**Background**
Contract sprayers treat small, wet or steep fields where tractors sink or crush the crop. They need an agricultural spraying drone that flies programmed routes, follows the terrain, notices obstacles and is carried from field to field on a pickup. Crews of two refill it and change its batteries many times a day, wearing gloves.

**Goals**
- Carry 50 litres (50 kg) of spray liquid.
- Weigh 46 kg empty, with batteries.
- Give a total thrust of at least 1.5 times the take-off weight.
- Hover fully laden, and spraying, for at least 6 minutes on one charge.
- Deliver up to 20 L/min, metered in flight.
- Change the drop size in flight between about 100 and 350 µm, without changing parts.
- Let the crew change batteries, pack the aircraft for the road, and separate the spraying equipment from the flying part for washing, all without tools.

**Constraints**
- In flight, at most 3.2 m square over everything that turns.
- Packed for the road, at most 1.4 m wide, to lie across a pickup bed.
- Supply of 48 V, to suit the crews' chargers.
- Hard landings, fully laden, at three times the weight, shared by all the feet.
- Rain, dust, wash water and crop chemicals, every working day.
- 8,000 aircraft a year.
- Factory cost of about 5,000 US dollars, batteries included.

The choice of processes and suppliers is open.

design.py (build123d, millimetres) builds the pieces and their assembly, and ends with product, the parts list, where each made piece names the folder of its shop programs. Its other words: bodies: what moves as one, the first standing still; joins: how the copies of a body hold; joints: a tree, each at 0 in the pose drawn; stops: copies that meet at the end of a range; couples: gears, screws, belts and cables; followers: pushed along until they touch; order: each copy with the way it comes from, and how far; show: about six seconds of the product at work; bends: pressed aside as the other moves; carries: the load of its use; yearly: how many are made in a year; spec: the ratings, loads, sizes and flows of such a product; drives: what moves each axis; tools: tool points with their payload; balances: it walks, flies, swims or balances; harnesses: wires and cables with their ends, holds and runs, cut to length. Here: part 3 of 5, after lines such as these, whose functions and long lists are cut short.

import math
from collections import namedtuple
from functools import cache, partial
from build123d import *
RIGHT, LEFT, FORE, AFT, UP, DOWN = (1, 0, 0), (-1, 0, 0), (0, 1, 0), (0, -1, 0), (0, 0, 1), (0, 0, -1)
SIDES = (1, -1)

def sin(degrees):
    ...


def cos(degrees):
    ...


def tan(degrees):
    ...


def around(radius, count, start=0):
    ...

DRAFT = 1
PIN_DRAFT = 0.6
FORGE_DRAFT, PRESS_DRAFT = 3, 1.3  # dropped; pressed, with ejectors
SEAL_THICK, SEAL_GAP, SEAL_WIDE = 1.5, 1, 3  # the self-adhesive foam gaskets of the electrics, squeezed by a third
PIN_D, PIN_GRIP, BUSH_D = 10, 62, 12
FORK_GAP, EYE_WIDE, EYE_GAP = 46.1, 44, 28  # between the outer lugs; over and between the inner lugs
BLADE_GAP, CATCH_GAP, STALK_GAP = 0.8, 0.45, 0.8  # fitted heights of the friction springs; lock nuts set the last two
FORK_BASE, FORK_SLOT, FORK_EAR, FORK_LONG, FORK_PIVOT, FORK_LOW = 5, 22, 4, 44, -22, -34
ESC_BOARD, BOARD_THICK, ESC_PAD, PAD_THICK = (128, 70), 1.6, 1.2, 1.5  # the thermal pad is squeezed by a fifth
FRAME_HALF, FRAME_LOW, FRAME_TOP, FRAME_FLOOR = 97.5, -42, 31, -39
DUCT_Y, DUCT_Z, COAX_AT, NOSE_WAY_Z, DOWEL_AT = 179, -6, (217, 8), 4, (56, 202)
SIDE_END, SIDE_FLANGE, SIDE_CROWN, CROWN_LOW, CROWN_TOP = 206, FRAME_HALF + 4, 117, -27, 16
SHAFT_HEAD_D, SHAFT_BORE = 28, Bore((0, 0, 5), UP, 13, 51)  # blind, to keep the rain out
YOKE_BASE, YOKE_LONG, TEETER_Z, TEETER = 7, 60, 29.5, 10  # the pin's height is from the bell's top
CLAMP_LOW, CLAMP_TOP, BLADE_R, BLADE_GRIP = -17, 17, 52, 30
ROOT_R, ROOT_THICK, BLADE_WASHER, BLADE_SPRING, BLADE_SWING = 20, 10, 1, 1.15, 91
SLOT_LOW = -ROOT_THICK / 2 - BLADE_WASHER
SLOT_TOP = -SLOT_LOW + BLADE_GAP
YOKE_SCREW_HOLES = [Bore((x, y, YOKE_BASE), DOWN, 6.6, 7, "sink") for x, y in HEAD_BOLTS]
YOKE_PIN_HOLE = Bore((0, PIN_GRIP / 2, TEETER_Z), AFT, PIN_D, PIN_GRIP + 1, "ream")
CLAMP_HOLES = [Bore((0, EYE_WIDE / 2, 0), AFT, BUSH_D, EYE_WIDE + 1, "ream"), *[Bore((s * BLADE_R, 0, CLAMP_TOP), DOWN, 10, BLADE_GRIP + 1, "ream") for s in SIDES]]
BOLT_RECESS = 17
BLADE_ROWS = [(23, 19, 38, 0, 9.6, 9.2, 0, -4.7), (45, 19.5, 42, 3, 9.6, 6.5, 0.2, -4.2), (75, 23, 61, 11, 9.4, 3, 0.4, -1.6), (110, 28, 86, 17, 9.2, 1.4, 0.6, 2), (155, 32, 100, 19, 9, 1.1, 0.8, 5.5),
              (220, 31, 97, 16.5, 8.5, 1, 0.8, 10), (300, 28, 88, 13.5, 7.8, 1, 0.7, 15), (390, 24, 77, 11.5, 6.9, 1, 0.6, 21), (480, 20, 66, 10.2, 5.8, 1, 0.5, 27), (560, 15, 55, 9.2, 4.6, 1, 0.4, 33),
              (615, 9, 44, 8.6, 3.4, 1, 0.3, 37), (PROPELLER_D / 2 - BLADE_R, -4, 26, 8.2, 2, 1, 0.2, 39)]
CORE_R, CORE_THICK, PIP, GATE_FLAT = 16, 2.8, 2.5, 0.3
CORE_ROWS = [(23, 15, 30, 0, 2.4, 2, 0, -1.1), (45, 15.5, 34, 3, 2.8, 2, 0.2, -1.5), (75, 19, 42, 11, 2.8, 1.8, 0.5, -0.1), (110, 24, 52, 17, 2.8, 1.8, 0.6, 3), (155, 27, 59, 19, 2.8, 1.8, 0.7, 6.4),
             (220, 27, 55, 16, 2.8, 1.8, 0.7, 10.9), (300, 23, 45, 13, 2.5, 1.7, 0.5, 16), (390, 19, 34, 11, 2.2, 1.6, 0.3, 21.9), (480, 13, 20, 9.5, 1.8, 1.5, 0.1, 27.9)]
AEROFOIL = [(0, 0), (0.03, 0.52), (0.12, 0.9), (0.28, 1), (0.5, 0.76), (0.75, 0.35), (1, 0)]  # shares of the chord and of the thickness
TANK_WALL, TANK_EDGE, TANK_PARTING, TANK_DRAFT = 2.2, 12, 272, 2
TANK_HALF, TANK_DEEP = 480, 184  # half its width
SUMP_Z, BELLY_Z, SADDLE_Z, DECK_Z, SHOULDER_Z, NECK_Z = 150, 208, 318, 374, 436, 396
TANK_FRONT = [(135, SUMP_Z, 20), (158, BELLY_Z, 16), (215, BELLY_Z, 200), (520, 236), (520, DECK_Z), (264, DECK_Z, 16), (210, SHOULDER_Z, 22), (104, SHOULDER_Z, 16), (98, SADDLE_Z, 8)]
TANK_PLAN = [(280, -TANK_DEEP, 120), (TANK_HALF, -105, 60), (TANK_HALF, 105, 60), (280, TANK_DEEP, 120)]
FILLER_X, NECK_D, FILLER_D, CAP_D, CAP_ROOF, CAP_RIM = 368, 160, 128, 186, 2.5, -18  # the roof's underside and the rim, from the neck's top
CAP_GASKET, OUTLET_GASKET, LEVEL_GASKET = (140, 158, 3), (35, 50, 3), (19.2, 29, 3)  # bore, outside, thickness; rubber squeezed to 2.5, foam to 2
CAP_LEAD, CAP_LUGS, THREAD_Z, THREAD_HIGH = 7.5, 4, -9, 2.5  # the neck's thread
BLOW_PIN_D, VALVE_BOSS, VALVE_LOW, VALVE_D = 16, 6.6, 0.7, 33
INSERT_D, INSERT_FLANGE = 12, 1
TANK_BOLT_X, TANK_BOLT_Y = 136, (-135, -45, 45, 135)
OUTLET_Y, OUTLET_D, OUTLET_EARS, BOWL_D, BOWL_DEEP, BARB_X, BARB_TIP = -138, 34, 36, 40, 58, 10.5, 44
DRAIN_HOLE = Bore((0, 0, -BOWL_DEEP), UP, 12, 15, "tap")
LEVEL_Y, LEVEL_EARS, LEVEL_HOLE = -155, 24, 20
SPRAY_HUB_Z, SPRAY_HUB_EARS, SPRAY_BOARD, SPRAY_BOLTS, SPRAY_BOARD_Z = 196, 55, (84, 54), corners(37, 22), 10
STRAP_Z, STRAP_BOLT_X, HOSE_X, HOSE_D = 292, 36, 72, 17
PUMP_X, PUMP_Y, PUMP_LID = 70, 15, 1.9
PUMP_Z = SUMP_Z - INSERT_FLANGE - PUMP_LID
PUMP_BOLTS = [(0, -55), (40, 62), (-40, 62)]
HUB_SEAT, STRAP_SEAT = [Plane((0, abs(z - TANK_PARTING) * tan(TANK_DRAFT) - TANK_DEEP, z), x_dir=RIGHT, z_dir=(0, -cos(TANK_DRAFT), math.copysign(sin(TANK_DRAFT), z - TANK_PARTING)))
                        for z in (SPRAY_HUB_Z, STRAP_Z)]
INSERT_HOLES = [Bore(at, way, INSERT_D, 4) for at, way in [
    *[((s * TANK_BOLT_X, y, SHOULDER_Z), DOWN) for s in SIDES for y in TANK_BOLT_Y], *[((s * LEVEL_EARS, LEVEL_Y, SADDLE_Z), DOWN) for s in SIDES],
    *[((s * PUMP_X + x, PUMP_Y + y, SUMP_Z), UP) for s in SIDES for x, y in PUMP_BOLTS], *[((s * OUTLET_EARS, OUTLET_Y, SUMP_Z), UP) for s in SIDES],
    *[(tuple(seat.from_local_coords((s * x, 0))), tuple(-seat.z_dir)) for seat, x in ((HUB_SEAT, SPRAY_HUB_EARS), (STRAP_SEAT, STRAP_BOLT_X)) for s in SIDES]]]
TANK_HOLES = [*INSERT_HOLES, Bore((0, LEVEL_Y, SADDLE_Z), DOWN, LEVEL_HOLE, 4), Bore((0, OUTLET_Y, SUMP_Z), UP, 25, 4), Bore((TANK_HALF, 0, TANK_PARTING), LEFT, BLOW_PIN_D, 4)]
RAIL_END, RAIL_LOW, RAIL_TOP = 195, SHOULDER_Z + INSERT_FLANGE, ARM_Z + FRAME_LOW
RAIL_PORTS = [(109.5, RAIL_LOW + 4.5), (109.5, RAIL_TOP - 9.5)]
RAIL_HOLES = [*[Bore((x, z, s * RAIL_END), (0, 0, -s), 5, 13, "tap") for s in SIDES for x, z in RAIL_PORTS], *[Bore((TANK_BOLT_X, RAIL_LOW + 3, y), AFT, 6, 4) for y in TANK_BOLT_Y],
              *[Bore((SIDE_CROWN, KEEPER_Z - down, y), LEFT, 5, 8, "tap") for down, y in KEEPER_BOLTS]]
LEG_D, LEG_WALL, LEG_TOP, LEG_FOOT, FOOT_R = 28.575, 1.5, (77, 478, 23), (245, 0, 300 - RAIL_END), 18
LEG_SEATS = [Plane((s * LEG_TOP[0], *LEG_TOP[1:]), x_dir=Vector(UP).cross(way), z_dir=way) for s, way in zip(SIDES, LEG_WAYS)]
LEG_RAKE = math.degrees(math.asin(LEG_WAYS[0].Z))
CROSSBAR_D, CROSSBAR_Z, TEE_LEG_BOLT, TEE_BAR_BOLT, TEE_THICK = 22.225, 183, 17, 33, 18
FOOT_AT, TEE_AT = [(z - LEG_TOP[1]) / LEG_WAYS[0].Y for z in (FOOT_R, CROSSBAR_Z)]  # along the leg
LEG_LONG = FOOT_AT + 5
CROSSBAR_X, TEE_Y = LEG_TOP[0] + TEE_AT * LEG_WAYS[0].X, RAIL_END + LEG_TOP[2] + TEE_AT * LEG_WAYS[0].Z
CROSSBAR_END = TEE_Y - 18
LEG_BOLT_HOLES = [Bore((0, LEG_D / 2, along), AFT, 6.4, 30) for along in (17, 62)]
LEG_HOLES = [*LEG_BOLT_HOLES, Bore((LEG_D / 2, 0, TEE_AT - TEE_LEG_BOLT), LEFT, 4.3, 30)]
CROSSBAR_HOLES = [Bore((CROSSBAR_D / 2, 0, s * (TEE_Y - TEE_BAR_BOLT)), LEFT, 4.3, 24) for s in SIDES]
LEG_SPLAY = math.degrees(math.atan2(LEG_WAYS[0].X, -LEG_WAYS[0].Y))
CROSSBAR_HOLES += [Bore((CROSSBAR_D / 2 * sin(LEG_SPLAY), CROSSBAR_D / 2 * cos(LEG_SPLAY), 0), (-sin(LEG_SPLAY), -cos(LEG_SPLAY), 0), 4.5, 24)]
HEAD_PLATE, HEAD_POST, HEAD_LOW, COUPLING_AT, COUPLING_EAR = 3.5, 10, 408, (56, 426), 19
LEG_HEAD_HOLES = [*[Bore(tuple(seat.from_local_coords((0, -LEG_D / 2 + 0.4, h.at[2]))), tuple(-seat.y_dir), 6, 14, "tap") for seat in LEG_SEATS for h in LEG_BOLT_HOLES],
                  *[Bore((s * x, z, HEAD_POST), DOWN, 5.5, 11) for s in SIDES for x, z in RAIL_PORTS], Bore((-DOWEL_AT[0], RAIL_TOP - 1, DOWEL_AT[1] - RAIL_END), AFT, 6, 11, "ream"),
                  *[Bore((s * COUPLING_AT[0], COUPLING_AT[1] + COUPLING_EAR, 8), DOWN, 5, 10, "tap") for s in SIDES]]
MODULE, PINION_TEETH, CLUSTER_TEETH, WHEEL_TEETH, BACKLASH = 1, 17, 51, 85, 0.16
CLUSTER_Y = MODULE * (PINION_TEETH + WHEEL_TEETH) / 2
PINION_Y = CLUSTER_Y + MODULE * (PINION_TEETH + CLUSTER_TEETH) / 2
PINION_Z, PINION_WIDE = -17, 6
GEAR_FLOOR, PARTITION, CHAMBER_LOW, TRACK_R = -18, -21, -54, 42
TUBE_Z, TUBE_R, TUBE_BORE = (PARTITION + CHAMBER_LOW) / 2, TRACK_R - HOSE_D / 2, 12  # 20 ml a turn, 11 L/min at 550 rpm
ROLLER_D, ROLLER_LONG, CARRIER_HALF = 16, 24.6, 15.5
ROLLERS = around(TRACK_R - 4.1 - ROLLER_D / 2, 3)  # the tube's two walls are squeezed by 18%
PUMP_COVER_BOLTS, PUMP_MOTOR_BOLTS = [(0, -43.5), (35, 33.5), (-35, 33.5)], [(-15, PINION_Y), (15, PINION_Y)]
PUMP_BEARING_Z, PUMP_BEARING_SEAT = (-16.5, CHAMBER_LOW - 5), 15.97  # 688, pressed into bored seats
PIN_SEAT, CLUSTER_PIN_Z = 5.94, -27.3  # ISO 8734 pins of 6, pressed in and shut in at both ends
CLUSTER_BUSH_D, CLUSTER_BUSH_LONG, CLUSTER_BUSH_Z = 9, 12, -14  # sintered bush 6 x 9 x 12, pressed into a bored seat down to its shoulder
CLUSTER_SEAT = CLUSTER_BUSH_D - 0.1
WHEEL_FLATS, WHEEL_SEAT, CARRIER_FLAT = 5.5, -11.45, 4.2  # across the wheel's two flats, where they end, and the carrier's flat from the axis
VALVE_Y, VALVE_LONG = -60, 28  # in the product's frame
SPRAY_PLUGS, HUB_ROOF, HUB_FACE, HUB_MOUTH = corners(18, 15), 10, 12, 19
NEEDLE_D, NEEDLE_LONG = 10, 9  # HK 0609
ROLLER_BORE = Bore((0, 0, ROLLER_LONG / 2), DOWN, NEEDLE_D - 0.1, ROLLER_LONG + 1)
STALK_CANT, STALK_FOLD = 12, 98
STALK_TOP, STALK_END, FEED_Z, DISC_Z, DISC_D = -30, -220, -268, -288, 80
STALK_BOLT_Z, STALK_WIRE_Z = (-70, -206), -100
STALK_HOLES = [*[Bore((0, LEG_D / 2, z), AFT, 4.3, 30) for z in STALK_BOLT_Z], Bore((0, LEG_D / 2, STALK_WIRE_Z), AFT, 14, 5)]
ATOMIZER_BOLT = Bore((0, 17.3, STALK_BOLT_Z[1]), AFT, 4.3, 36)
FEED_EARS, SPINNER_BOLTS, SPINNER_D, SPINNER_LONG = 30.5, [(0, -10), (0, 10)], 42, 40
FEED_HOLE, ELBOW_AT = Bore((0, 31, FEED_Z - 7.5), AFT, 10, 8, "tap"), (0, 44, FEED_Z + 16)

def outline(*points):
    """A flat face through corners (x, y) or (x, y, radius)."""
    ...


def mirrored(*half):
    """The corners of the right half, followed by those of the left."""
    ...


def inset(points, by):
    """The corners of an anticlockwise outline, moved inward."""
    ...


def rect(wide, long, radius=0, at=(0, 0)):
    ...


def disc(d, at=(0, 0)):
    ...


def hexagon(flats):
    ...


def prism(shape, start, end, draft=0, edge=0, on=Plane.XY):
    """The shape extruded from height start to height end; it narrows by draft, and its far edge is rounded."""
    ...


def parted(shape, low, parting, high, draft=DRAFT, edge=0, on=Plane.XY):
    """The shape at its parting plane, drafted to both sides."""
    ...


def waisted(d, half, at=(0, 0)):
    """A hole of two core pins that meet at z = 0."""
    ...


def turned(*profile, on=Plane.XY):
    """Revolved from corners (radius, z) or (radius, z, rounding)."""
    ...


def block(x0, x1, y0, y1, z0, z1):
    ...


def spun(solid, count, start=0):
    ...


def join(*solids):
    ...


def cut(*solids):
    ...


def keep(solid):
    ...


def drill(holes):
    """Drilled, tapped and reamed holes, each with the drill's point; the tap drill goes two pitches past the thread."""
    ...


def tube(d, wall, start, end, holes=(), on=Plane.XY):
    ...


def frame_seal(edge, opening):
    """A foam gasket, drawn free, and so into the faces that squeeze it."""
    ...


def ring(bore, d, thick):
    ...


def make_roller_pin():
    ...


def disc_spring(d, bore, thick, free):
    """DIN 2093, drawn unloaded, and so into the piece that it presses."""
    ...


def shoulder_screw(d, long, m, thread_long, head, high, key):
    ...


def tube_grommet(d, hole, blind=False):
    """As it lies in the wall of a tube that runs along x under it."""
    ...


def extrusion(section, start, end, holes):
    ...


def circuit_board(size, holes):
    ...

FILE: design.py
# ---- Rotor head

def yoke_forging():
    ear = outline(*mirrored((24, 1), (23, 7), (9, TEETER_Z + 11, 11)))
    with BuildPart() as yoke:
        join(parted(rect(YOKE_LONG, PIN_GRIP + 5.6, 9), -0.8, 3, YOKE_BASE + 0.8, FORGE_DRAFT))
        for s in SIDES:
            join(prism(ear, -40, 40, on=Plane.XZ) & prism(rect(70, 13, at=(0, s * 27)), 3, 40, FORGE_DRAFT))
    return yoke.part


def make_yoke():
    with BuildPart() as yoke:
        add(yoke_forging())
        cut(block(-40, 40, -40, 40, -2, 0), block(-40, 40, -FORK_GAP / 2, FORK_GAP / 2, YOKE_BASE, 50), *[block(-40, 40, s * PIN_GRIP / 2, s * 40, YOKE_BASE, 50) for s in SIDES])
        Hole(SHAFT_HEAD_D / 2)
        drill([*YOKE_SCREW_HOLES, YOKE_PIN_HOLE])
    return yoke.part


def blade_clamp_forging():
    tip = BLADE_R + 15
    with BuildPart() as clamp:
        join(parted(outline(*mirrored((12, -23.6, 4), (19, -16, 5), (tip, -16, 15), (tip, 16, 15), (19, 16, 5), (12, 23.6, 4))), CLAMP_LOW, 0, CLAMP_TOP, FORGE_DRAFT, 1.5))
        for s in SIDES:
            cut(*[prism(rect(18, 22, 5, (s * 18.5, 0)), face, floor, 7, 2.5) for face, floor in ((CLAMP_TOP, 2), (CLAMP_LOW, -2))])
    return clamp.part


def make_blade_clamp():
    """Rocks on the teeter pin; a slot at each end takes a blade's root."""
    with BuildPart() as clamp:
        add(blade_clamp_forging())
        for s in SIDES:
            cut(block(s * (BLADE_R - ROOT_R - 0.3), s * 80, -30, 30, SLOT_LOW, SLOT_TOP), block(-30, 30, s * EYE_WIDE / 2, s * 30, -20, 20))
            cut(prism(disc(BOLT_RECESS, (s * BLADE_R, 0)), CLAMP_LOW, CLAMP_TOP - BLADE_GRIP))
        drill(CLAMP_HOLES)
    return clamp.part


def blade_lines(row):
    """Upper and lower side of one section, from the leading to the trailing edge."""
    x, lead, chord, pitch, thick, edge, camber, high = row
    upper, lower = [], []
    for u, full in AEROFOIL:
        y = lead - u * chord
        z = high + y * tan(pitch) + 4 * camber * u * (1 - u)
        upper.append(Vector(x, y + (2 * u - 1) * edge * tan(4), z + edge + 0.7 * (thick - edge) * full))
        lower.append(Vector(x, y, z - 0.3 * (thick - edge) * full))
    return upper, lower


def blade_curve(points):
    return Edge.make_spline(points, parameters=[0, 0.06, 0.17, 0.35, 0.54, 0.77, 1])


def blade_body(rows, root_r, root_thick, ruled=False):
    """A round root with the bolt's hole, and the loft through the sections."""
    sections = []
    for row in rows:
        upper, lower = blade_lines(row)
        sections.append(Wire([blade_curve(upper), Edge.make_line(upper[-1], lower[-1]), blade_curve(lower), Edge.make_line(lower[0], upper[0])]))
    root = outline((-root_r, -root_r, root_r), (25, -root_r), (25, root_r), (-root_r, root_r, root_r))
    with BuildPart() as body:
        join(prism(root, -root_thick / 2, root_thick / 2, DRAFT), Solid.make_loft(sections, ruled))
        cut(prism(disc(10.2), -ROOT_THICK, ROOT_THICK))
        gate_flat = Plane((GATE_FLAT - root_r, 0, -root_thick / 2), z_dir=(-cos(DRAFT), 0, sin(DRAFT)))
        cut(prism(rect(30, 30), 0, 5, on=gate_flat))
    return body.part


@cache
def blade_outside():
    return blade_body(BLADE_ROWS, ROOT_R, ROOT_THICK)


@cache
def blade_core_room():
    """The core, with the pips that hold it in the middle of the second mould."""
    seats = [Vector(x, y, 0) for x, y in around(11, 3)]
    middles = [(upper[3] + lower[3]) / 2 for upper, lower in map(blade_lines, CORE_ROWS[3:])]
    seats += [(inner + outer) / 2 for inner, outer in zip(middles, middles[1:])]
    with BuildPart() as core:
        add(blade_body(CORE_ROWS, CORE_R, CORE_THICK, ruled=True))
        join(*[prism(rect(PIP, PIP), 0, s * ROOT_THICK, DRAFT, on=Plane(seat)) for seat in seats for s in SIDES])
    return core.part


def make_blade_core_ccw():
    with BuildPart() as core:
        add(blade_core_room())
        add(blade_outside(), mode=Mode.INTERSECT)
    return core.part


def make_blade_ccw():
    """55 inch across, coned 3 degrees."""
    with BuildPart() as blade:
        add(blade_outside())
        cut(blade_core_room())
    return blade.part


def other_hand(piece):
    with BuildPart() as twin:
        add(piece)
        mirror(about=Plane.XZ, mode=Mode.REPLACE)
    return twin.part


def make_blade_core_cw():
    return other_hand(make_blade_core_ccw())


def make_blade_cw():
    return other_hand(make_blade_ccw())


def make_blade_bolt():
    """ISO 7379, 10 x 30, M8. Its shoulder fills both cheeks of the clamp: 54 MPa of shear under the blade's 8.5 kN."""
    return shoulder_screw(10, BLADE_GRIP, 8, 13, 16, 7, 5)

# ---- Tank

@cache
def tank_body(wall=0):
    """The tank's outer form, or with wall the room inside it: 50 litres up to the deck."""
    plan, r = outline(*inset(mirrored(*TANK_PLAN), wall)), NECK_D / 2 - wall
    with BuildPart() as body:
        join(parted(plan, 100, TANK_PARTING, 460, TANK_DRAFT))
        keep(prism(outline(*inset(mirrored(*TANK_FRONT), wall)), -250, 250, on=Plane.XZ))
        sides = [edge for face in body.faces() if abs(abs(face.normal_at().Z) - sin(TANK_DRAFT)) < 1e-4 for edge in face.edges()]
        fillet([edge for edge in sides if sides.count(edge) == 1], TANK_EDGE - wall)
        join(*[turned((0, DECK_Z - 10), (r + 8, DECK_Z - 10), (r + 8, DECK_Z - wall), (r, DECK_Z - wall, 3 + wall), (r, NECK_Z - wall, 4 - wall), (0, NECK_Z - wall), on=Plane((s * FILLER_X, 0, 0))) for s in SIDES])
    return body.part


def thread_turn(span, *profile):
    """One turn of the filler's thread, in stretches so many degrees long; profile is (radius, height over the thread's line)."""
    rise = CAP_LEAD * span / 360
    path = Edge.make_helix(CAP_LEAD, rise, NECK_D / 2)
    rib = Solid.sweep(outline(*profile).moved(Plane.XZ.location), path, is_frenet=True)
    return [one.moved(Pos(0, 0, THREAD_Z - rise / 2 + CAP_LEAD * ((k + 0.5) / CAP_LUGS - 0.5))) for k, one in enumerate(spun(rib, CAP_LUGS, 45 - span / 2))]


def blow_pin():
    return prism(disc(BLOW_PIN_D, (0, TANK_PARTING)), TANK_HALF - 5, TANK_HALF + 60, on=Plane.YZ)


@cache
def tank_moulding():
    r = NECK_D / 2
    ribs = thread_turn(60, (r - 0.5, -2), (r + THREAD_HIGH, -1), (r + THREAD_HIGH, 1), (r - 0.5, 2))
    return tank_body().fuse(*[rib.moved(Pos(s * FILLER_X, 0, NECK_Z)) for s in SIDES for rib in ribs])


def make_tank():
    r = NECK_D / 2 - TANK_WALL
    with BuildPart() as tank:
        add(tank_moulding())
        cut(tank_body(TANK_WALL))
        cut(*[hollow.moved(Pos(s * FILLER_X, 0, NECK_Z)) for s in SIDES for hollow in thread_turn(57, (r - 0.2, -1.3), (r + 0.8, 0), (r - 0.2, 1.3))])  # the wall follows the thread
        cut(*[prism(disc(FILLER_D, (s * FILLER_X, 0)), DECK_Z, NECK_Z + 1) for s in SIDES])
        drill(TANK_HOLES)
    return tank.part


def make_tank_insert():
    """A blind polyethylene boss with a nut in it, spin-welded into the wall."""
    r = INSERT_D / 2
    with BuildPart() as insert:
        join(turned((0, -12.5), (r - 0.6, -12.5, 1), (r + 0.04, -4), (r + 0.04, 0), (9, 0), (9, INSERT_FLANGE), (2.5, INSERT_FLANGE), (2.5, -10), (0, -10)))
    return insert.part


def make_blow_plug():
    with BuildPart() as plug:
        join(turned((0, -5), (BLOW_PIN_D / 2 - 0.5, -5), (BLOW_PIN_D / 2 + 0.04, -4), (BLOW_PIN_D / 2 + 0.04, 0), (BLOW_PIN_D / 2 + 2, 0), (BLOW_PIN_D / 2 + 1.5, 1), (0, 1)))
    return plug.part


def cap_windows():
    """Over each of the cap's lugs, outside the gasket."""
    r = NECK_D / 2
    return thread_turn(24, (r - 0.5, -2.02), (r + 3.4, -0.72), (r + 3.7, 19), (r - 0.8, 19))


def make_filler_cap():
    """z = 0 is the top of the tank's neck."""
    r, neck, top = CAP_D / 2, NECK_D / 2, CAP_ROOF + 2.5
    with BuildPart() as cap:
        seat = CAP_GASKET[0] / 2 + 0.5  # the gasket is stretched onto it
        join(turned((0, CAP_ROOF), (seat - 2.2, CAP_ROOF), (seat - 2, 0.4), (seat, 0.4), (seat, CAP_ROOF), (neck + 2.8, CAP_ROOF), (neck + 3.1, CAP_RIM), (neck + 5.2, CAP_RIM), (neck + 5.5, CAP_ROOF), (r - 4, CAP_ROOF), (r - 2.3, CAP_RIM), (r, CAP_RIM), (r - 0.05, CAP_RIM + 1.5), (r - 1.8, top, 3), (0, top)))
        join(*thread_turn(22, (neck + 0.3, -4.4), (neck + 3.8, -5), (neck + 3.8, 0), (neck + 0.3, 0)), *spun(prism(rect(46, 2.6, 1, (55, 0)), top - 0.5, top + 4, 3), 8, 22.5))
        join(prism(disc(VALVE_BOSS), CAP_ROOF + 0.5, VALVE_LOW, DRAFT))
        cut(*cap_windows(), prism(disc(4.5), 0, top), *[prism(disc(3, at), 0, top) for at in around(12, 3)])  # the small holes breathe
    return cap.part


def make_vent_knob():
    """Hood over the cap's breathers; air comes in under its rim."""
    with BuildPart() as knob:
        join(turned((0, 16), (14.5, 16, 1), (16, 5), (24, 4), (25, 1), (27, 1), (26.95, 2.4), (25.5, 6, 1), (18, 7, 1), (16.3, 18, 3), (0, 18)), prism(disc(8.6), 17, 0, DRAFT))
        join(*spun(prism(rect(9, 2.4, 1, (20.5, 0)), 6, 15, 2), 6))
        cut(prism(disc(3.45), 0, 15.5, PIN_DRAFT))
    return knob.part


def make_vent_valve():
    """Umbrella under the cap's breathers: air lifts it, liquid presses it shut. Its lip is drawn free, 0.25 into the roof"""
    hub, r = VALVE_BOSS / 2 - 0.15, VALVE_D / 2
    with BuildPart() as valve:
        join(turned((hub, VALVE_LOW), (5.5, VALVE_LOW), (7, CAP_ROOF - 1), (r, CAP_ROOF - 0.75), (r, CAP_ROOF + 0.25), (r - 1.5, CAP_ROOF + 0.25), (7, CAP_ROOF), (hub, CAP_ROOF)))
    return valve.part


def make_cap_gasket():
    return ring(*CAP_GASKET)


def make_strainer():
    r = FILLER_D / 2 - 0.4
    with BuildPart() as basket:
        join(turned((0, -70), (r - 9, -70, 5), (r, 0), (r + 4.4, 0), (r + 4.4, 2.3), (r - 1.4, 2.3), (r - 10.5, -68.3, 3.3), (0, -68.3)))
        cut(*[prism(rect(2, 2 * math.sqrt(46 ** 2 - x ** 2), at=(x, 0)), -71, -67) for x in range(-42, 43, 6)])
    return basket.part


def make_outlet_gasket():
    return ring(*OUTLET_GASKET)


def make_level_gasket():
    return ring(*LEVEL_GASKET)


def outlet_room():
    r, seat = OUTLET_D / 2, OUTLET_GASKET[1] / 2 + 0.1
    return turned((0, -BOWL_DEEP), (4.5, -BOWL_DEEP), (4.7, 11 - BOWL_DEEP), (r - 0.8, 12 - BOWL_DEEP, 1), (r, -2), (r + 2, -2), (r + 2, -1), (seat, -1), (seat, 0), (0, 0))


def outlet_bowl_moulding():
    r, tails = BOWL_D / 2, [Plane((s * BARB_X, 0, TUBE_Z - PUMP_LID), z_dir=FORE) for s in SIDES]
    with BuildPart() as bowl:
        join(prism(outline((-OUTLET_EARS - 14, 0, 8), (0, -33, 27), (OUTLET_EARS + 14, 0, 8), (0, 33, 27)), 0, -4, 2))
        join(turned((0, -BOWL_DEEP), (8.8, -BOWL_DEEP), (9, 8 - BOWL_DEEP), (r - 0.8, 9 - BOWL_DEEP, 2), (r, -3), (0, -3)))
        barb = Solid.make_loft([Wire.make_circle(r, Plane((0, y, z), z_dir=FORE)) for r, y, z in ((6.1, BARB_TIP - 5, -0.9), (5.4, BARB_TIP - 0.5, 0))])  # underneath, where the mould frees it
        for tail in tails:
            join(turned((0, 9), (6.6, 9), (6.3, BARB_TIP - 4), (5.5, BARB_TIP), (0, BARB_TIP), on=tail), barb.moved(Pos(tail.origin)))
        cut(outlet_room(), *[prism(disc(8.6), BARB_TIP, 5, 0.5, on=tail) for tail in tails])
        cut(*[prism(disc(5.5, (s * OUTLET_EARS, 0)), -4, 0) for s in SIDES])
    return bowl.part


def make_outlet_bowl():
    """Under the sump, with a tail for each pump's tube. z = 0 is its flange's top."""
    with BuildPart() as bowl:
        add(outlet_bowl_moulding())
        drill([DRAIN_HOLE])
    return bowl.part


def make_outlet_filter():
    with BuildPart() as mesh:
        with BuildSketch():
            Circle(OUTLET_D / 2 + 2.3)  # sprung into its recess
            with GridLocations(4, 4, 6, 6):
                Rectangle(3, 3, mode=Mode.SUBTRACT)
        extrude(amount=0.6)
    return mesh.part


def make_drain_plug():
    with BuildPart() as plug:
        join(turned((0, -10), (5, -10), (6, -9), (6, 0), (10, 0), (10, 4, 1), (0, 4)), prism(rect(20, 4, 1.9), 3, 12, 2))
    return plug.part


def make_level_sensor():
    """The pressure cell at the stem's tip reads the head of liquid, also above the saddle."""
    with BuildPart() as probe:
        join(prism(rect(62, 32, 15), 0, 4), prism(rect(34, 26, 12), 3, 22, 8, 8))
        cut(prism(disc(LEVEL_GASKET[1] + 0.4), 0, 1))
        join(prism(disc(LEVEL_HOLE - 0.2), -6, 1), prism(disc(8), -158, 0), prism(disc(18), -136, -160, 0, 3))
        cut(*[prism(disc(5.5, (s * LEVEL_EARS, 0)), 0, 4) for s in SIDES])
    return probe.part


def strap_loops():
    r = HOSE_D / 2
    return [prism(outline((x - r - 0.4, 0), (x + r + 0.4, 0), (x + r - 0.2, 2 * r + 0.5, r - 0.6), (x - r + 0.2, 2 * r + 0.5, r - 0.6)), -10, 10, on=Plane.XZ) for x in (-HOSE_X, HOSE_X)]


def make_hose_strap():
    """Holds both delivery hoses against the tank; z = 0 is the tank's face."""
    r, foot = HOSE_D / 2, INSERT_FLANGE
    with BuildPart() as strap:
        join(block(-90, 90, -9, 9, foot, foot + 3), *[prism(rect(128, 2, at=(0, s * 6.6)), foot + 2, foot + 7, DRAFT) for s in SIDES])
        for s in SIDES:
            x = s * HOSE_X
            join(prism(outline((x - r - 3.2, foot), (x + r + 3.2, foot), (x + r + 2.4, 2 * r + 3.2, r + 2), (x - r - 2.4, 2 * r + 3.2, r + 2)), -9, 9, on=Plane.XZ))
        cut(*strap_loops())
        keep(prism(rect(2 * HOSE_X + 26, 16.4, 2), foot, 25, DRAFT))
        cut(*[prism(disc(5.5, (s * STRAP_BOLT_X, 0)), 0, 6) for s in SIDES])
    return strap.part


def make_spray_hub_base():
    wide, high = SPRAY_BOARD
    with BuildPart() as base:
        join(prism(rect(wide + 8, high + 8, 8), 0, SPRAY_BOARD_Z, DRAFT), prism(rect(2 * SPRAY_HUB_EARS + 13, 14, 6), 0, 3, DRAFT))
        cut(prism(rect(wide + 3.5, high + 3.5, 5.8), SPRAY_BOARD_Z, 2.2, DRAFT))
        join(*[prism(disc(6.6, at), 1, SPRAY_BOARD_Z, DRAFT) for at in SPRAY_BOLTS])
        cut(*[prism(disc(2.3, at), 1.5, SPRAY_BOARD_Z) for at in SPRAY_BOLTS], *[prism(disc(5.5, (s * SPRAY_HUB_EARS, 0)), 0, 3) for s in SIDES])
    return base.part


def make_spray_hub_cover():
    """z = 0 is the board's underside. Each socket's flange is drawn against the roof, with its O-ring; the screws' heads are set in sealant."""
    wide, high = SPRAY_BOARD
    with BuildPart() as cover:
        join(prism(rect(wide + 7.6, high + 7.6, 7.8), SEAL_GAP, HUB_FACE, 2, 2))
        cut(prism(rect(wide + 3.4, high + 3.4, 5.7), SEAL_GAP, HUB_ROOF, 2), *[prism(disc(16.4, at), HUB_ROOF - 0.1, HUB_FACE + 0.1, 2) for at in SPRAY_PLUGS])
        join(*[prism(disc(6.8, at), HUB_ROOF + 0.5, BOARD_THICK, DRAFT) for at in SPRAY_BOLTS])
        cut(*[prism(disc(3.45, at), 0, HUB_FACE, PIN_DRAFT) for at in SPRAY_BOLTS])
    return cover.part


def make_spray_hub_gasket():
    wide, high = SPRAY_BOARD
    return frame_seal(*[rect(wide + more, high + more, 4 + more / 2) for more in (7.6, 7.6 - 2 * SEAL_WIDE)])


def make_hub_socket():
    """M12 socket to IEC 61076-2, for a board and a panel hole of 16."""
    with BuildPart() as socket:
        join(turned((0, BOARD_THICK), (5.5, BOARD_THICK), (5.5, HUB_ROOF - 2.5), (9.5, HUB_ROOF - 2.5), (9.5, HUB_ROOF), (8, HUB_ROOF), (8, HUB_MOUTH - 0.6), (7.4, HUB_MOUTH), (6, HUB_MOUTH), (6, HUB_ROOF),
                    (4, HUB_ROOF), (4, HUB_MOUTH), (0, HUB_MOUTH)))
    return socket.part


def make_socket_nut():
    with BuildPart() as nut:
        join(prism(hexagon(19), 0, 3))
        Hole(8)
    return nut.part


def make_spray_board():
    return circuit_board(SPRAY_BOARD, SPRAY_BOLTS)


# ---- Leg frame

def tank_rail_section():
    """A box with two screw ports on its outer wall and a foot for the tank's screws."""
    x0, x1, low, top = FRAME_HALF, SIDE_CROWN, RAIL_LOW, RAIL_TOP
    (x, first), (_, second) = RAIL_PORTS
    edge = outline((x0, low, 1), (TANK_BOLT_X + 7, low, 1), (TANK_BOLT_X + 7, low + 3, 1), (x1, low + 3, 2), (x1, top, 1.5), (x0, top, 0.5))
    room = outline((x0 + 1.8, low + 2, 1), (x - 4.3, low + 2, 1), (x - 4.3, first + 4.3, 4), (x1 - 6, first + 4.3, 1), (x1 - 6, first + 14, 1), (x1 - 3, first + 16, 1),
                   (x1 - 3, second - 4.3, 1), (x - 4.3, second - 4.3, 4), (x - 4.3, top - 2, 1), (x0 + 1.8, top - 2, 1))
    return Face(edge.outer_wire(), [room.outer_wire(), *[disc(4.2, at).outer_wire() for at in RAIL_PORTS]])


def make_tank_rail():
    return extrusion(tank_rail_section(), -RAIL_END, RAIL_END, RAIL_HOLES)


def leg_head_forging():
    """Ribbed plate across the rails' ends, with two cradles for each leg."""
    edge = mirrored((SIDE_CROWN + 1, HEAD_LOW, 12), (SIDE_CROWN + 1, RAIL_TOP - 1, 4))
    with BuildPart() as head:
        join(prism(outline(*edge), 0, 11, 1.5))
        cut(prism(outline(*inset(edge, 2.8)), 11, HEAD_PLATE, 3, 0.6))
        join(*[prism(rect(3, 76, at=(x, 447.5)), 3, 10, 3) for x in (-36, 0, 36)], prism(rect(140, 3, at=(0, 460)), 3, 8.5, 3))
        join(prism(rect(12, 15.6, 3, (-DOWEL_AT[0], RAIL_TOP - 9)), 3, 13, 1.5), *[prism(disc(12, (s * COUPLING_AT[0], COUPLING_AT[1] + COUPLING_EAR)), 3, 8, 3) for s in SIDES])
        post = [(87, HEAD_LOW + 1, 0), (SIDE_CROWN, HEAD_LOW + 1, 11), (SIDE_CROWN, RAIL_TOP - 2, 3), (103.5, RAIL_TOP - 2, 0), (103.5, 435, 6), (87, HEAD_LOW + 11, 2)]
        join(*[prism(outline(*[(s * x, y, r) for x, y, r in post]), 3, HEAD_POST, 1.5) for s in SIDES])  # solid under the rails' screws
        for seat in LEG_SEATS:
            for hole in LEG_BOLT_HOLES:
                at = seat.from_local_coords((0, -LEG_D / 2, hole.at[2]))
                join(prism(rect(23, 12.4, 3), 3, at.Z + 4, 1.5, on=Plane((at.X, at.Y, 0), x_dir=seat.x_dir)))
            cut(prism(disc(LEG_D), -1, 90, on=seat))
    return head.part


def make_leg_head():
    with BuildPart() as head:
        add(leg_head_forging())
        drill(LEG_HEAD_HOLES)
    return head.part


def make_leg():
    return tube(LEG_D, LEG_WALL, 0, LEG_LONG, LEG_HOLES)


def make_leg_plug():
    """Shuts the leg's top, and keeps its two bolts from crushing it. y along the leg, z along the bolts"""
    r, long, bolts = LEG_D / 2 - LEG_WALL - 0.1, 68, [hole.at[2] for hole in LEG_BOLT_HOLES]
    with BuildPart() as plug:
        join(prism(disc(2 * r), 1, -long - 1, on=Plane.XZ) & parted(rect(40, long, at=(0, long / 2)), -15, 0, 15))
        for s in SIDES:
            cut(*[prism(rect(19, end - start, 1.5, (0, (start + end) / 2)), s * 14, s * 1.5, DRAFT) for start, end in ((2.5, bolts[0] - 5.6), (bolts[0] + 5.6, 38.3), (40.7, bolts[1] - 5.6))])
            cut(*[prism(rect(3.4, 7, 1, (x, y)), s * 14, s * 1.5, DRAFT) for x in (-7.6, 7.6) for y in bolts])
        cut(*[waisted(6.4, 15, (0, y)) for y in bolts])
    return plug.part


def make_foot():
    """z runs down the leg from the centre of the ball."""
    r = LEG_D / 2 - 0.45
    with BuildPart() as foot:
        join(turned((0, 10), (r - 3, 10), (r, 5), (r, -24), (r + 0.8, -26), (FOOT_R - 1.2, -26), (FOOT_R, -6), (FOOT_R, FOOT_R, FOOT_R - 0.01), (0, FOOT_R)))
    return foot.part


def make_crossbar():
    return tube(CROSSBAR_D, LEG_WALL, -CROSSBAR_END, CROSSBAR_END, CROSSBAR_HOLES)


def tee_bolts():
    return [(TEE_LEG_BOLT * sin(LEG_RAKE), TEE_LEG_BOLT * cos(LEG_RAKE)), (TEE_BAR_BOLT, 0)]


def tee_tubes(wall=0):
    """The leg and the crossbar as they lie in a tee: x along the crossbar, y up."""
    leg = prism(disc(LEG_D + 2 * wall), -40, 40, on=Plane((0, 0, 0), z_dir=(sin(LEG_RAKE), cos(LEG_RAKE), 0), x_dir=DOWN))
    return leg.fuse(prism(disc(CROSSBAR_D + 2 * wall), 0, 60, on=Plane((0, 0, 0), z_dir=RIGHT, x_dir=DOWN)))


@cache
def make_tee_half():
    with BuildPart() as tee:
        join(tee_tubes(3), *[prism(disc(9.8, at), 11, TEE_THICK, DRAFT) for at in tee_bolts()])
        keep(prism(outline((-30, -22), (48, -34.6), (48, 20.2), (-30, 32.8)), 0.3, 20, DRAFT))
        cut(tee_tubes(), *[prism(disc(4.5, at), 0, 20) for at in tee_bolts()])
    return tee.part


def make_tee_mate():
    with BuildPart() as tee:
        add(make_tee_half())
        mirror(about=Plane.XZ, mode=Mode.REPLACE)
    return tee.part


def make_tank_mount():
    """Saddle between the crossbar, on whose axis the origin lies, and the tank's belly."""
    top = BELLY_Z - CROSSBAR_Z
    with BuildPart() as mount:
        join(prism(rect(23, 80, 4), top, 5, DRAFT))
        cut(prism(rect(18, 75, 1.5), 5, top - 2.5, 0.5))
        join(*[prism(rect(19.5, 2, at=(0, y)), top - 1, 6, 0.5) for y in (-18, 0, 18)])
        cut(prism(disc(CROSSBAR_D), -50, 50, on=Plane.XZ))
        join(prism(disc(4.4), top - 1, 6, 0.5, 0.8))  # peg
    return mount.part


# ---- Pump

def gear_outline(teeth):
    """Involute teeth of 20 degrees; one tooth points to -y."""
    pitch = MODULE * teeth / 2
    base, root, tip = pitch * cos(20), pitch - 1.25 * MODULE, pitch + MODULE

    def flank(r, middle, side):
        roll = math.acos(min(1, base / r))
        half = (math.pi * MODULE - BACKLASH) / 4 / pitch + tan(20) - math.radians(20) - math.tan(roll) + roll
        return Vector(r * math.cos(middle + side * half), r * math.sin(middle + side * half))

    edges, low = [], max(base, root)
    for k in range(teeth):
        middle = 2 * math.pi * k / teeth - math.pi / 2
        for side in SIDES:
            edges.append(Edge.make_three_point_arc(*[flank(r, middle, side) for r in (low, pitch, tip)]))
            if low > root:
                edges.append(Edge.make_line(flank(root, middle, side), flank(low, middle, side)))
        edges += [Edge.make_line(flank(tip, middle, -1), flank(tip, middle, 1)), Edge.make_line(flank(root, middle, 1), flank(root, middle + 2 * math.pi / teeth, -1))]
    return Face(Wire(edges))


def flatted(d, flat):
    """A circle with a flat on its +x side, so far from the centre."""
    y = math.sqrt(d * d / 4 - flat * flat)
    return Face(Wire([Edge.make_three_point_arc((flat, y), (-d / 2, 0), (flat, -y)), Edge.make_line((flat, -y), (flat, y))]))


def gear_case_plan():
    big, small = 47.5, 25
    lean = math.degrees(math.asin((big - small) / PINION_Y))
    return mirrored((big * tan(45 + lean / 2), -big, big), (small * tan(45 - lean / 2), PINION_Y + small, small))


def chamber_plan():
    r = TRACK_R + 3.8
    return mirrored((r, -47, 6), (r, r, r))


def tube_notches():
    return [prism(outline((x - 8.9, CHAMBER_LOW - 1), (x + 8.9, CHAMBER_LOW - 1), (x + 8.1, TUBE_Z + 8.4, 8), (x - 8.1, TUBE_Z + 8.4, 8)), 40, 50, on=Plane.XZ) for x in (-TUBE_R + 0.8, TUBE_R - 0.8)]


def pump_housing_moulding():
    """Gear case above the partition, tube chamber below it."""
    with BuildPart() as housing:
        join(prism(outline(*gear_case_plan()), PARTITION, 0, PIN_DRAFT), prism(outline(*chamber_plan()), PARTITION, CHAMBER_LOW, 0.5))
        join(*[prism(disc(10.5, at), PARTITION, 0, 0.5) for at in PUMP_BOLTS], prism(rect(74, 3, at=(0, 62)), PARTITION, 0, 0.5), prism(rect(3, 8, at=(0, -49)), PARTITION, 0, 0.5))
        join(prism(outline(*inset(chamber_plan(), -0.3)), PARTITION, GEAR_FLOOR, 0.5))
        join(*[prism(disc(7.4, at), PARTITION, CHAMBER_LOW, 0.5) for at in PUMP_COVER_BOLTS[1:]], prism(disc(11.6, (0, CLUSTER_Y)), PARTITION, CLUSTER_PIN_Z - 2.4, 0.5))
        cut(prism(outline(*inset(gear_case_plan(), 2.5)), 0, GEAR_FLOOR, PIN_DRAFT), prism(outline(*inset(chamber_plan(), 3.65)), CHAMBER_LOW, PARTITION, 0.5), *tube_notches())
        join(parted(disc(22), PARTITION - 0.7, PARTITION + 1, PUMP_BEARING_Z[0] + 5, 0.5), prism(disc(7.4, PUMP_COVER_BOLTS[0]), PARTITION, CHAMBER_LOW, 0.5))
        cut(turned((0, -23), (8, -23), (8, -17.7), (6.5, -17.7), (6.5, PUMP_BEARING_Z[0]), (7.6, PUMP_BEARING_Z[0]), (7.7, -12.2), (8.4, -11.5), (0, -11.5)))
        cut(*[prism(disc(5.9, at), 0, PARTITION, 0.5) for at in PUMP_BOLTS], *[prism(disc(2.95, at), CHAMBER_LOW, PARTITION - 1, PIN_DRAFT) for at in PUMP_COVER_BOLTS])
        cut(prism(disc(PIN_SEAT, (0, CLUSTER_Y)), GEAR_FLOOR, CLUSTER_PIN_Z), prism(disc(20.1, (0, PINION_Y)), GEAR_FLOOR, PARTITION), *[prism(disc(3.4, at), GEAR_FLOOR, PARTITION) for at in PUMP_MOTOR_BOLTS])
    return housing.part


def pump_lid_plan():
    return mirrored((14, -63, 8), (49, -28, 20), (49, 68, 8), (20, 112, 14))


def make_pump_lid():
    with BuildPart() as lid:
        join(prism(outline(*pump_lid_plan()), 0, PUMP_LID))
        cut(prism(disc(6.1, (0, CLUSTER_Y)), 0, PUMP_LID), *[prism(disc(5.5, at), 0, PUMP_LID) for at in PUMP_BOLTS])
    return lid.part


def pump_cover_moulding():
    low, seat = CHAMBER_LOW - 3, PUMP_BEARING_Z[1]
    with BuildPart() as cover:
        join(prism(outline(*inset(chamber_plan(), 0.3)), CHAMBER_LOW, low, 2, 1), *[prism(disc(11, at), CHAMBER_LOW, low, 2) for at in PUMP_COVER_BOLTS], prism(disc(22), low + 1, seat - 3.5, 2, 1.5))
        join(*spun(prism(rect(28, 2, 0.8, (24, 0)), low + 0.5, low - 2.5, 2), 6))
        cut(turned((0, seat - 1), (6.5, seat - 1), (6.5, seat), (7.6, seat), (7.7, CHAMBER_LOW - 0.7), (8.4, CHAMBER_LOW), (0, CHAMBER_LOW)), *[prism(disc(3.8, at), low, CHAMBER_LOW) for at in PUMP_COVER_BOLTS])
    return cover.part


def with_bearing_seat(moulding, z):
    with BuildPart() as piece:
        add(moulding)
        cut(prism(disc(PUMP_BEARING_SEAT), z, z + 5))
    return piece.part


def make_pump_housing():
    return with_bearing_seat(pump_housing_moulding(), PUMP_BEARING_Z[0])


def make_pump_cover():
    return with_bearing_seat(pump_cover_moulding(), PUMP_BEARING_Z[1])


def pump_shaft_profile():
    """The lower journal slides in its bearing, so that the cover lifts off for a change of tube."""
    r, loose, top = 4.003, 3.985, TUBE_Z + CARRIER_HALF
    return [(3.5, -0.8), (r, -1.3), (r, top), (4.6, top), (5, top - 0.4), (5, CHAMBER_LOW), (loose, CHAMBER_LOW), (loose, PUMP_BEARING_Z[1]), (3.5, PUMP_BEARING_Z[1] - 0.5)]


def make_pump_shaft():
    profile = pump_shaft_profile()
    with BuildPart() as shaft:
        join(turned((0, profile[0][1]), *profile, (0, profile[-1][1])))
        cut(*[block(s * WHEEL_FLATS / 2, s * 6, -6, 6, WHEEL_SEAT, 0) for s in SIDES], block(CARRIER_FLAT, 6, -6, 6, CHAMBER_LOW, TUBE_Z + CARRIER_HALF))
    return shaft.part


def make_carrier_half():
    """Two of these, hub to hub, carry the rollers' pins in blind holes; z = 0 is where they meet. The tube is fed in through a notch as the carrier is turned."""
    with BuildPart() as carrier:
        join(prism(disc(72), CARRIER_HALF, CARRIER_HALF - 3, DRAFT), prism(disc(17), CARRIER_HALF - 1, 0, DRAFT), *spun(prism(rect(16, 2.2, at=(15, 0)), CARRIER_HALF - 1, 2, DRAFT), 3, 60))
        join(*[prism(disc(9.5, at), CARRIER_HALF, CARRIER_HALF + 0.6, 10) for at in ROLLERS])
        cut(prism(flatted(10.04, 4.22), 0, CARRIER_HALF), prism(disc(10.8), 0, 7.5, DRAFT), *[prism(disc(PIN_SEAT, at), 0, CARRIER_HALF - 0.45) for at in ROLLERS])
        cut(*[prism(disc(24, at), CARRIER_HALF - 3.1, CARRIER_HALF, DRAFT) for at in around(36, 3, 60)])
    return carrier.part


def roller_moulding():
    r, half = ROLLER_D / 2, ROLLER_LONG / 2
    with BuildPart() as roller:
        join(turned((0, -half), (r - 0.12, -half, 0.6), (r, 0), (r - 0.12, half, 0.6), (0, half)))
        cut(waisted(NEEDLE_D - 0.7, half))
    return roller.part


def make_roller():
    with BuildPart() as roller:
        add(roller_moulding())
        drill([ROLLER_BORE])
    return roller.part


def make_pump_wheel():
    with BuildPart() as wheel:
        join(prism(gear_outline(WHEEL_TEETH), -10, -2.2), parted(disc(15), -10.6, -10, -0.3), prism(disc(10.4), -10, -11.4))
        cut(turned((7.6, -7), (38, -7), (38.2, 0), (7.4, 0)), prism(disc(8.06), -12, 0) & prism(rect(WHEEL_FLATS + 0.15, 10), -12, 0), prism(disc(8.6), 0, -3.5, DRAFT))
    return wheel.part


def cluster_gear_moulding():
    with BuildPart() as gear:
        join(prism(gear_outline(CLUSTER_TEETH), -16, -12), prism(disc(19.8), -12.5, -10.3, 4), prism(gear_outline(PINION_TEETH), -10.3, -2.4), parted(disc(11), GEAR_FLOOR + 0.1, -16, -0.2))
        join(prism(disc(13.5), -2.4, -0.2, 3))
        cut(turned((0, GEAR_FLOOR), (3.8, GEAR_FLOOR), (3.6, -10), (3.8, 0), (0, 0)), turned((5.8, -17), (9.2, -17), (8.8, -13.5), (6.1, -13.5)))
    return gear.part


def make_cluster_gear():
    with BuildPart() as gear:
        add(cluster_gear_moulding())
        cut(prism(disc(CLUSTER_SEAT), CLUSTER_BUSH_Z, 0))
    return gear.part


def make_cluster_bush():
    with BuildPart() as bush:
        add(ring(6.03, CLUSTER_BUSH_D, CLUSTER_BUSH_LONG))
        chamfer(bush.edges().filter_by(GeomType.CIRCLE), 0.3)
    return bush.part


def make_cluster_pin():
    return make_roller_pin()


def make_pinion():
    with BuildPart() as pinion:
        join(prism(gear_outline(PINION_TEETH), PINION_Z, PINION_Z + PINION_WIDE))
        cut(prism(flatted(5, 2), PINION_Z, 0))
    return pinion.part


def make_pump_motor():
    with BuildPart() as motor:
        join(turned((2.55, PARTITION + 2), (10, PARTITION + 2), (10, PARTITION), (21, PARTITION), (21, -48), (20, -48), (20, -58, 3), (0, -58), (0, -40), (2.55, -40)))
        cut(*[prism(disc(3, (x, 0)), PARTITION, PARTITION - 7) for x, _ in PUMP_MOTOR_BOLTS])
    return motor.part


def make_pump_motor_shaft():
    with BuildPart() as shaft:
        join(prism(disc(5), -39.95, PINION_Z), prism(flatted(5.03, 2), PINION_Z, PINION_Z + PINION_WIDE))
    return shaft.part


def hose(points, radius, bore):
    """A length of hose laid through points, its corners rounded."""
    with BuildPart() as piece:
        with BuildLine():
            FilletPolyline(*points, radius=radius)
        with BuildSketch(Plane(points[0], z_dir=Vector(points[1]) - Vector(points[0]))):
            Circle(HOSE_D / 2)
            Circle(bore / 2, mode=Mode.SUBTRACT)
        sweep()
    return piece.part


def make_pump_tube():
    """From the outlet bowl's tail round the track to the check valve, as it lies in the right pump. Drawn round where the rollers flatten it"""
    x, tail = BARB_X - PUMP_X, OUTLET_Y + BARB_TIP - PUMP_Y
    with BuildPart() as line:
        add(hose([(x, tail - 17, 0), (x, tail + 13, 0), (-TUBE_R, -61, 0), (-TUBE_R, TUBE_R, 0), (TUBE_R, TUBE_R, 0), (TUBE_R, VALVE_Y - PUMP_Y, 0)], TUBE_R - 0.1, TUBE_BORE))
        cut(turned((0, -18), (6.35, -18), (6.25, -6.5), (7, -5), (5.5, 0), (0, 0), on=Plane((x, tail, 0), z_dir=FORE)))  # stretched over the tail and its barb
    return line.part


def make_hose_clamp():
    """Ear clamp, drawn as crimped; the ear points to +x."""
    r = HOSE_D / 2
    with BuildPart() as clamp:
        join(tube(HOSE_D + 1, 0.6, -3.5, 3.5), prism(rect(3.4, 6, 0.8, (r + 1.3, 0)), -3.5, 3.5))
        cut(prism(disc(HOSE_D - 0.2), -4, 4), block(r + 0.6, r + 2.4, -2.4, 2.4, -4, 4))
    return clamp.part


def make_check_valve():
    end = VALVE_LONG
    with BuildPart() as valve:
        join(turned((4.2, -14), (5.5, -14), (6.4, -9), (6.1, -8), (6.1, 0), (11, 0, 2), (11, end, 2), (6.1, end), (6.1, end + 8), (6.4, end + 9), (5.5, end + 14), (4.2, end + 14)))
    return valve.part


def delivery_hose(side):
    x, z, back, (top, high) = PUMP_X + TUBE_R, PUMP_Z + TUBE_Z, -TANK_DEEP - HOSE_D / 2, COUPLING_AT
    way = [(x, VALVE_Y - VALVE_LONG, z), (x, -128, z), (140, back, 118), (HOSE_X, back, 272), (HOSE_X, back, 335), (top, -RAIL_END - 27, 378), (top, -RAIL_END - 27, high - 11)]
    return hose([(side * a, b, c) for a, b, c in way], 36, TUBE_BORE)


def make_right_hose():
    return delivery_hose(1)


def make_left_hose():
    return delivery_hose(-1)


def make_hose_coupling():
    """Elbow with a quick coupling, in the leg head's frame."""
    with BuildPart() as coupling:
        join(prism(rect(20, 22, 5), HEAD_PLATE, 38, 0, 2), prism(rect(12, 20, 5, (0, COUPLING_EAR - 4)), 8, 12), prism(disc(15), 38, 48), prism(disc(12.2, (0, 27)), 10, 25, on=Plane.XZ))
        cut(prism(disc(8), 22, 48), prism(disc(8.4, (0, 27)), -3, 25, on=Plane.XZ), prism(disc(5.5, (0, COUPLING_EAR)), 8, 12))
    return coupling.part


# ---- Spray stalk and atomizer

def make_stalk_knuckle():
    """y up, z along the pivot. Two noses meet the fork: one when the stalk is down, one when it is folded."""
    web, half, plug = -FORK_PIVOT - FORK_BASE, (FORK_SLOT - STALK_GAP) / 2, LEG_D / 2 - LEG_WALL - 0.1
    reach, lean = math.hypot(12, web), math.degrees(math.atan2(12, web))
    down, folded = [(reach * cos(a), reach * sin(a)) for a in (90 - lean - STALK_CANT, 90 + lean + STALK_FOLD - STALK_CANT)]
    edge = [(8, STALK_TOP + 0.2), (16, -4, 10), down, (-2, 16, 12), (-16, 9, 12), folded, (-8, STALK_TOP + 0.2)]
    with BuildPart() as knuckle:
        join(parted(outline(*edge), -half, 0, half), prism(disc(2 * plug), 20, 90, on=Plane.XZ) & parted(rect(40, 53, at=(0, -55.5)), -15, 0, 15))
        for s in SIDES:
            cut(prism(outline(*inset(edge, 3)), s * half, s * 1.7, DRAFT), *[prism(rect(18.5, long, 2, (0, y)), s * 14, s * 1.7, DRAFT) for y, long in ((-37, 14), (-53, 12), (-70.5, 17))])
        join(parted(disc(13), -half, 0, half), parted(disc(9, (0, STALK_BOLT_Z[0])), -11.6, 0, 11.6))
        cut(waisted(6.15, 15), waisted(4.2, 15, (0, STALK_BOLT_Z[0])))
    return knuckle.part


def make_stalk_spring():
    return disc_spring(12.5, 6.2, 0.7, 1)


def make_stalk_grommet():
    return tube_grommet(LEG_D, STALK_HOLES[-1].d)

def make_stalk():
    return tube(LEG_D, LEG_WALL, STALK_END, STALK_TOP, STALK_HOLES)


def make_stalk_boot():
    r = LEG_D / 2 - 0.75
    with BuildPart() as boot:
        join(turned((r, STALK_TOP - 1), (21, STALK_TOP - 1), (20.7, -41), (19.6, -42), (19.3, -51), (18.2, -52), (17.6, -62, 1), (r, -62)))
    return boot.part


def atomizer_room():
    return turned((0, FEED_Z), (22.4, FEED_Z), (21.6, STALK_END - 2.5, 2), (11, STALK_END - 2.5), (11, STALK_END), (0, STALK_END))


def atomizer_housing_moulding():
    r = LEG_D / 2
    with BuildPart() as housing:
        join(turned((0, FEED_Z), (24.8, FEED_Z), (23.9, STALK_END, 3), (17.5, STALK_END), (17.1, STALK_END + 26, 1), (r + 0.3, STALK_END + 26), (r + 0.05, STALK_END), (0, STALK_END)))
        join(prism(rect(2 * FEED_EARS, 8), FEED_Z, FEED_Z + 2.5, DRAFT), *[prism(disc(8.2, (s * FEED_EARS, 0)), FEED_Z, FEED_Z + 12, DRAFT) for s in SIDES])
        cut(atomizer_room(), *[prism(disc(2.95, (s * FEED_EARS, 0)), FEED_Z + 12, FEED_Z, PIN_DRAFT) for s in SIDES])
    return housing.part


def make_atomizer_housing():
    with BuildPart() as housing:
        add(atomizer_housing_moulding())
        drill([ATOMIZER_BOLT])
    return housing.part


def feed_port():
    return prism(disc(8.6), -1, 11, 2, on=Plane(FEED_HOLE.at, z_dir=FEED_HOLE.way))


def feed_plate_casting():
    low, floor = FEED_Z - 3, DISC_Z + 2
    with BuildPart() as plate:
        join(prism(disc(51), FEED_Z, low, 3), prism(rect(2 * FEED_EARS + 9, 10, 4.9), FEED_Z, low, 3), prism(disc(49), low, floor + 1.5, 2), prism(disc(34), low, floor + 0.7, 2))
        join(prism(rect(16, 14, 2, (0, FEED_HOLE.at[1] - 6.8)), FEED_Z, FEED_Z - 14, 1.5))
        cut(turned((16, floor), (21.7, floor), (21, low, 1), (16.7, low, 1)), turned((0, floor), (14.3, floor), (13.7, low, 0.8), (4.7, low), (4.5, FEED_Z), (0, FEED_Z)))
        cut(*[prism(disc(4.2, at), low, FEED_Z, 3) for at in around(FEED_EARS, 2)], *[prism(disc(3.7, at), low, FEED_Z, 3) for at in SPINNER_BOLTS], feed_port())
    return plate.part


def make_feed_plate():
    """Carries the motor and cools it with the liquid, which its ring channel lays evenly round the disc's hub. The disc's collar runs inside as a labyrinth."""
    with BuildPart() as plate:
        add(feed_plate_casting())
        drill([FEED_HOLE])
    return plate.part


def make_feed_elbow():
    """Push-in elbow, in the stalk's frame; its collet grips the hose."""
    (_, face, z), (_, y, top) = FEED_HOLE.at, ELBOW_AT
    port = Plane(FEED_HOLE.at, x_dir=RIGHT, z_dir=FORE)
    with BuildPart() as elbow:
        join(prism(disc(FEED_HOLE.d), -6.5, y - face, on=port), prism(hexagon(12), 0, 4, on=port), turned((0, z - 5.5), (8.5, z - 5.5, 3), (8.5, top - 3), (7, top - 3), (7, top), (0, top), on=Plane((0, y, 0))))
        cut(prism(disc(7), -7, y - face, on=port), prism(disc(8, (0, y)), z - 3.5, top))
    return elbow.part


def make_spray_disc():
    r = DISC_D / 2
    with BuildPart() as spinner:
        join(turned((0, DISC_Z), (r, DISC_Z), (r - 0.1, DISC_Z + 2), (13.2, DISC_Z + 2), (13, DISC_Z + 9.5), (11.6, DISC_Z + 9.5), (11.4, DISC_Z + 2), (5.2, DISC_Z + 2), (5, DISC_Z + 7), (0, DISC_Z + 7)))
        join(*spun(prism(rect(14, 1.2, at=(r - 7.5, 0)), DISC_Z + 1.5, DISC_Z + 4.5, DRAFT), 36))
        cut(prism(flatted(5.04, 2.02), DISC_Z, DISC_Z + 8))
    return spinner.part


def make_atomizer_motor():
    with BuildPart() as motor:
        join(turned((4.05, FEED_Z), (SPINNER_D / 2, FEED_Z), (SPINNER_D / 2, FEED_Z + SPINNER_LONG, 2), (0, FEED_Z + SPINNER_LONG), (0, FEED_Z + 20), (4.05, FEED_Z + 20)))
        cut(*[prism(disc(3, at), FEED_Z, FEED_Z + 7) for at in SPINNER_BOLTS])
    return motor.part


def make_atomizer_shaft():
    with BuildPart() as shaft:
        join(prism(disc(8), DISC_Z + 7, FEED_Z + 19.95), prism(flatted(5, 2), DISC_Z + 0.5, DISC_Z + 7), prism(disc(4), DISC_Z - 7, DISC_Z + 0.5))
    return shaft.part


# ---- Where the copies stand

HERE = Location()
PLACES, PER_UNIT, STANDARD = {}, {}, {}


def facing(at, way, across=None):
    """A place whose z points along way; a screw there has its head on that side."""
    return Plane(at, x_dir=across, z_dir=way).location


def mouths(holes, stand_off=0):
    return [facing(Vector(h.at) - Vector(h.way) * stand_off, -Vector(h.way)) for h in holes]


def within(units, *spots):
    return [unit * spot for unit in units for spot in spots or [HERE]]


def place(name, units, *spots):
    """A copy at each spot of each unit (an arm, a battery, a pump)."""
    PLACES[name], PER_UNIT[name] = within(units, *spots), len(spots) or 1


def place_all(units, *names):
    for name in names:
        place(name, units)


def fasten(name, code, units, *spots):
    STANDARD[name] = code
    place(name, units, *spots)


def upward(spots, z):
    return [Pos(x, y, z) for x, y in spots]


def downward(spots, z):
    return [facing((x, y, z), DOWN) for x, y in spots]


ONCE, TWICE = [HERE], [HERE, Rot(0, 0, 180)]
ALONG_Y, ALONG_X = Plane.XZ.location, Plane.YZ.location
SQUEEZED = Pos(0, 0, (SEAL_GAP - SEAL_THICK) / 2)

# Tank and leg frame
HEADS = within(TWICE, facing((0, RAIL_END, 0), FORE, LEFT))
LEGS = within(HEADS, *[seat.location for seat in LEG_SEATS])
TEES = within(HEADS, *[facing(seat.origin + seat.z_dir * TEE_AT, (cos(LEG_SPLAY), s * sin(LEG_SPLAY), 0), DOWN) for s, seat in zip(SIDES, LEG_SEATS)])
CROSSBARS = within(TWICE, Pos(CROSSBAR_X, 0, CROSSBAR_Z))
FILLERS = [Pos(s * FILLER_X, 0, NECK_Z) for s in SIDES]
OUTLET, LEVEL = [Pos(0, OUTLET_Y, SUMP_Z - INSERT_FLANGE)], [Pos(0, LEVEL_Y, SADDLE_Z + INSERT_FLANGE)]
SPRAY_HUB, STRAP = [HUB_SEAT.offset(INSERT_FLANGE).location], [STRAP_SEAT.location]
COUPLINGS = within(HEADS[1:], *[Pos(s * COUPLING_AT[0], COUPLING_AT[1]) for s in SIDES])
place_all(ONCE, "Tank", "Right hose", "Left hose", "Nose tray", "Hood")
place("Tank insert", mouths(INSERT_HOLES))
place("Blow plug", ONCE, facing((TANK_HALF, 0, TANK_PARTING), RIGHT))
place("Tank rail", TWICE, ALONG_Y)
fasten("Tank screw", "ISO4762 M5x10", TWICE, *[Pos(TANK_BOLT_X, y, RAIL_LOW + 3) for y in TANK_BOLT_Y])
place("Leg head", HEADS)
fasten("Rail screw", "ISO4762 M5x20", HEADS, *upward(mirrored(*RAIL_PORTS), HEAD_POST))
fasten("Locating pin", "ISO2338 6x16", HEADS, facing((-DOWEL_AT[0], RAIL_TOP - 12, DOWEL_AT[1] - RAIL_END), FORE))
place("Leg", LEGS)
place("Leg plug", LEGS, Rot(90, 0, 0))
fasten("Leg bolt", "ISO4762 M6x40", LEGS, *mouths(LEG_BOLT_HOLES))
place("Foot", LEGS, Pos(0, 0, FOOT_AT))
place("Tee half", TEES)
place("Tee mate", TEES, Rot(180, 0, 0))
TEE_FACES = [tee * Pos(x, y) * facing((0, 0, 0), (0, 0, s)) for tee, s in zip(TEES, SIDES * 2) for x, y in tee_bolts()]
fasten("Tee bolt", "ISO4762 M4x45", TEE_FACES, Pos(0, 0, TEE_THICK))
fasten("Tee nut", "ISO10511 M4", TEE_FACES, facing((0, 0, -TEE_THICK), DOWN))
place("Crossbar", CROSSBARS, ALONG_Y * Rot(0, 0, LEG_SPLAY))
place("Tank mount", CROSSBARS)
place_all(FILLERS, "Filler cap", "Cap gasket", "Vent valve", "Strainer")
place("Vent knob", FILLERS, Pos(0, 0, CAP_ROOF + 2.5))
fasten("Vent screw", "TAPPING 4.2x16", FILLERS, facing((0, 0, VALVE_LOW), DOWN))
place("Outlet bowl", OUTLET)
place("Outlet gasket", OUTLET, Pos(0, 0, -1.4))
place("Outlet filter", OUTLET, Pos(0, 0, -2))
place("Drain plug", OUTLET, *mouths([DRAIN_HOLE]))
fasten("Outlet screw", "ISO4762 M5x12", OUTLET, *downward(around(OUTLET_EARS, 2), -4))
place("Level sensor", LEVEL)
place("Level gasket", LEVEL, Pos(0, 0, -1.5))
fasten("Level screw", "ISO4762 M5x12", LEVEL, *upward(around(LEVEL_EARS, 2), 4))
place("Hose strap", STRAP)
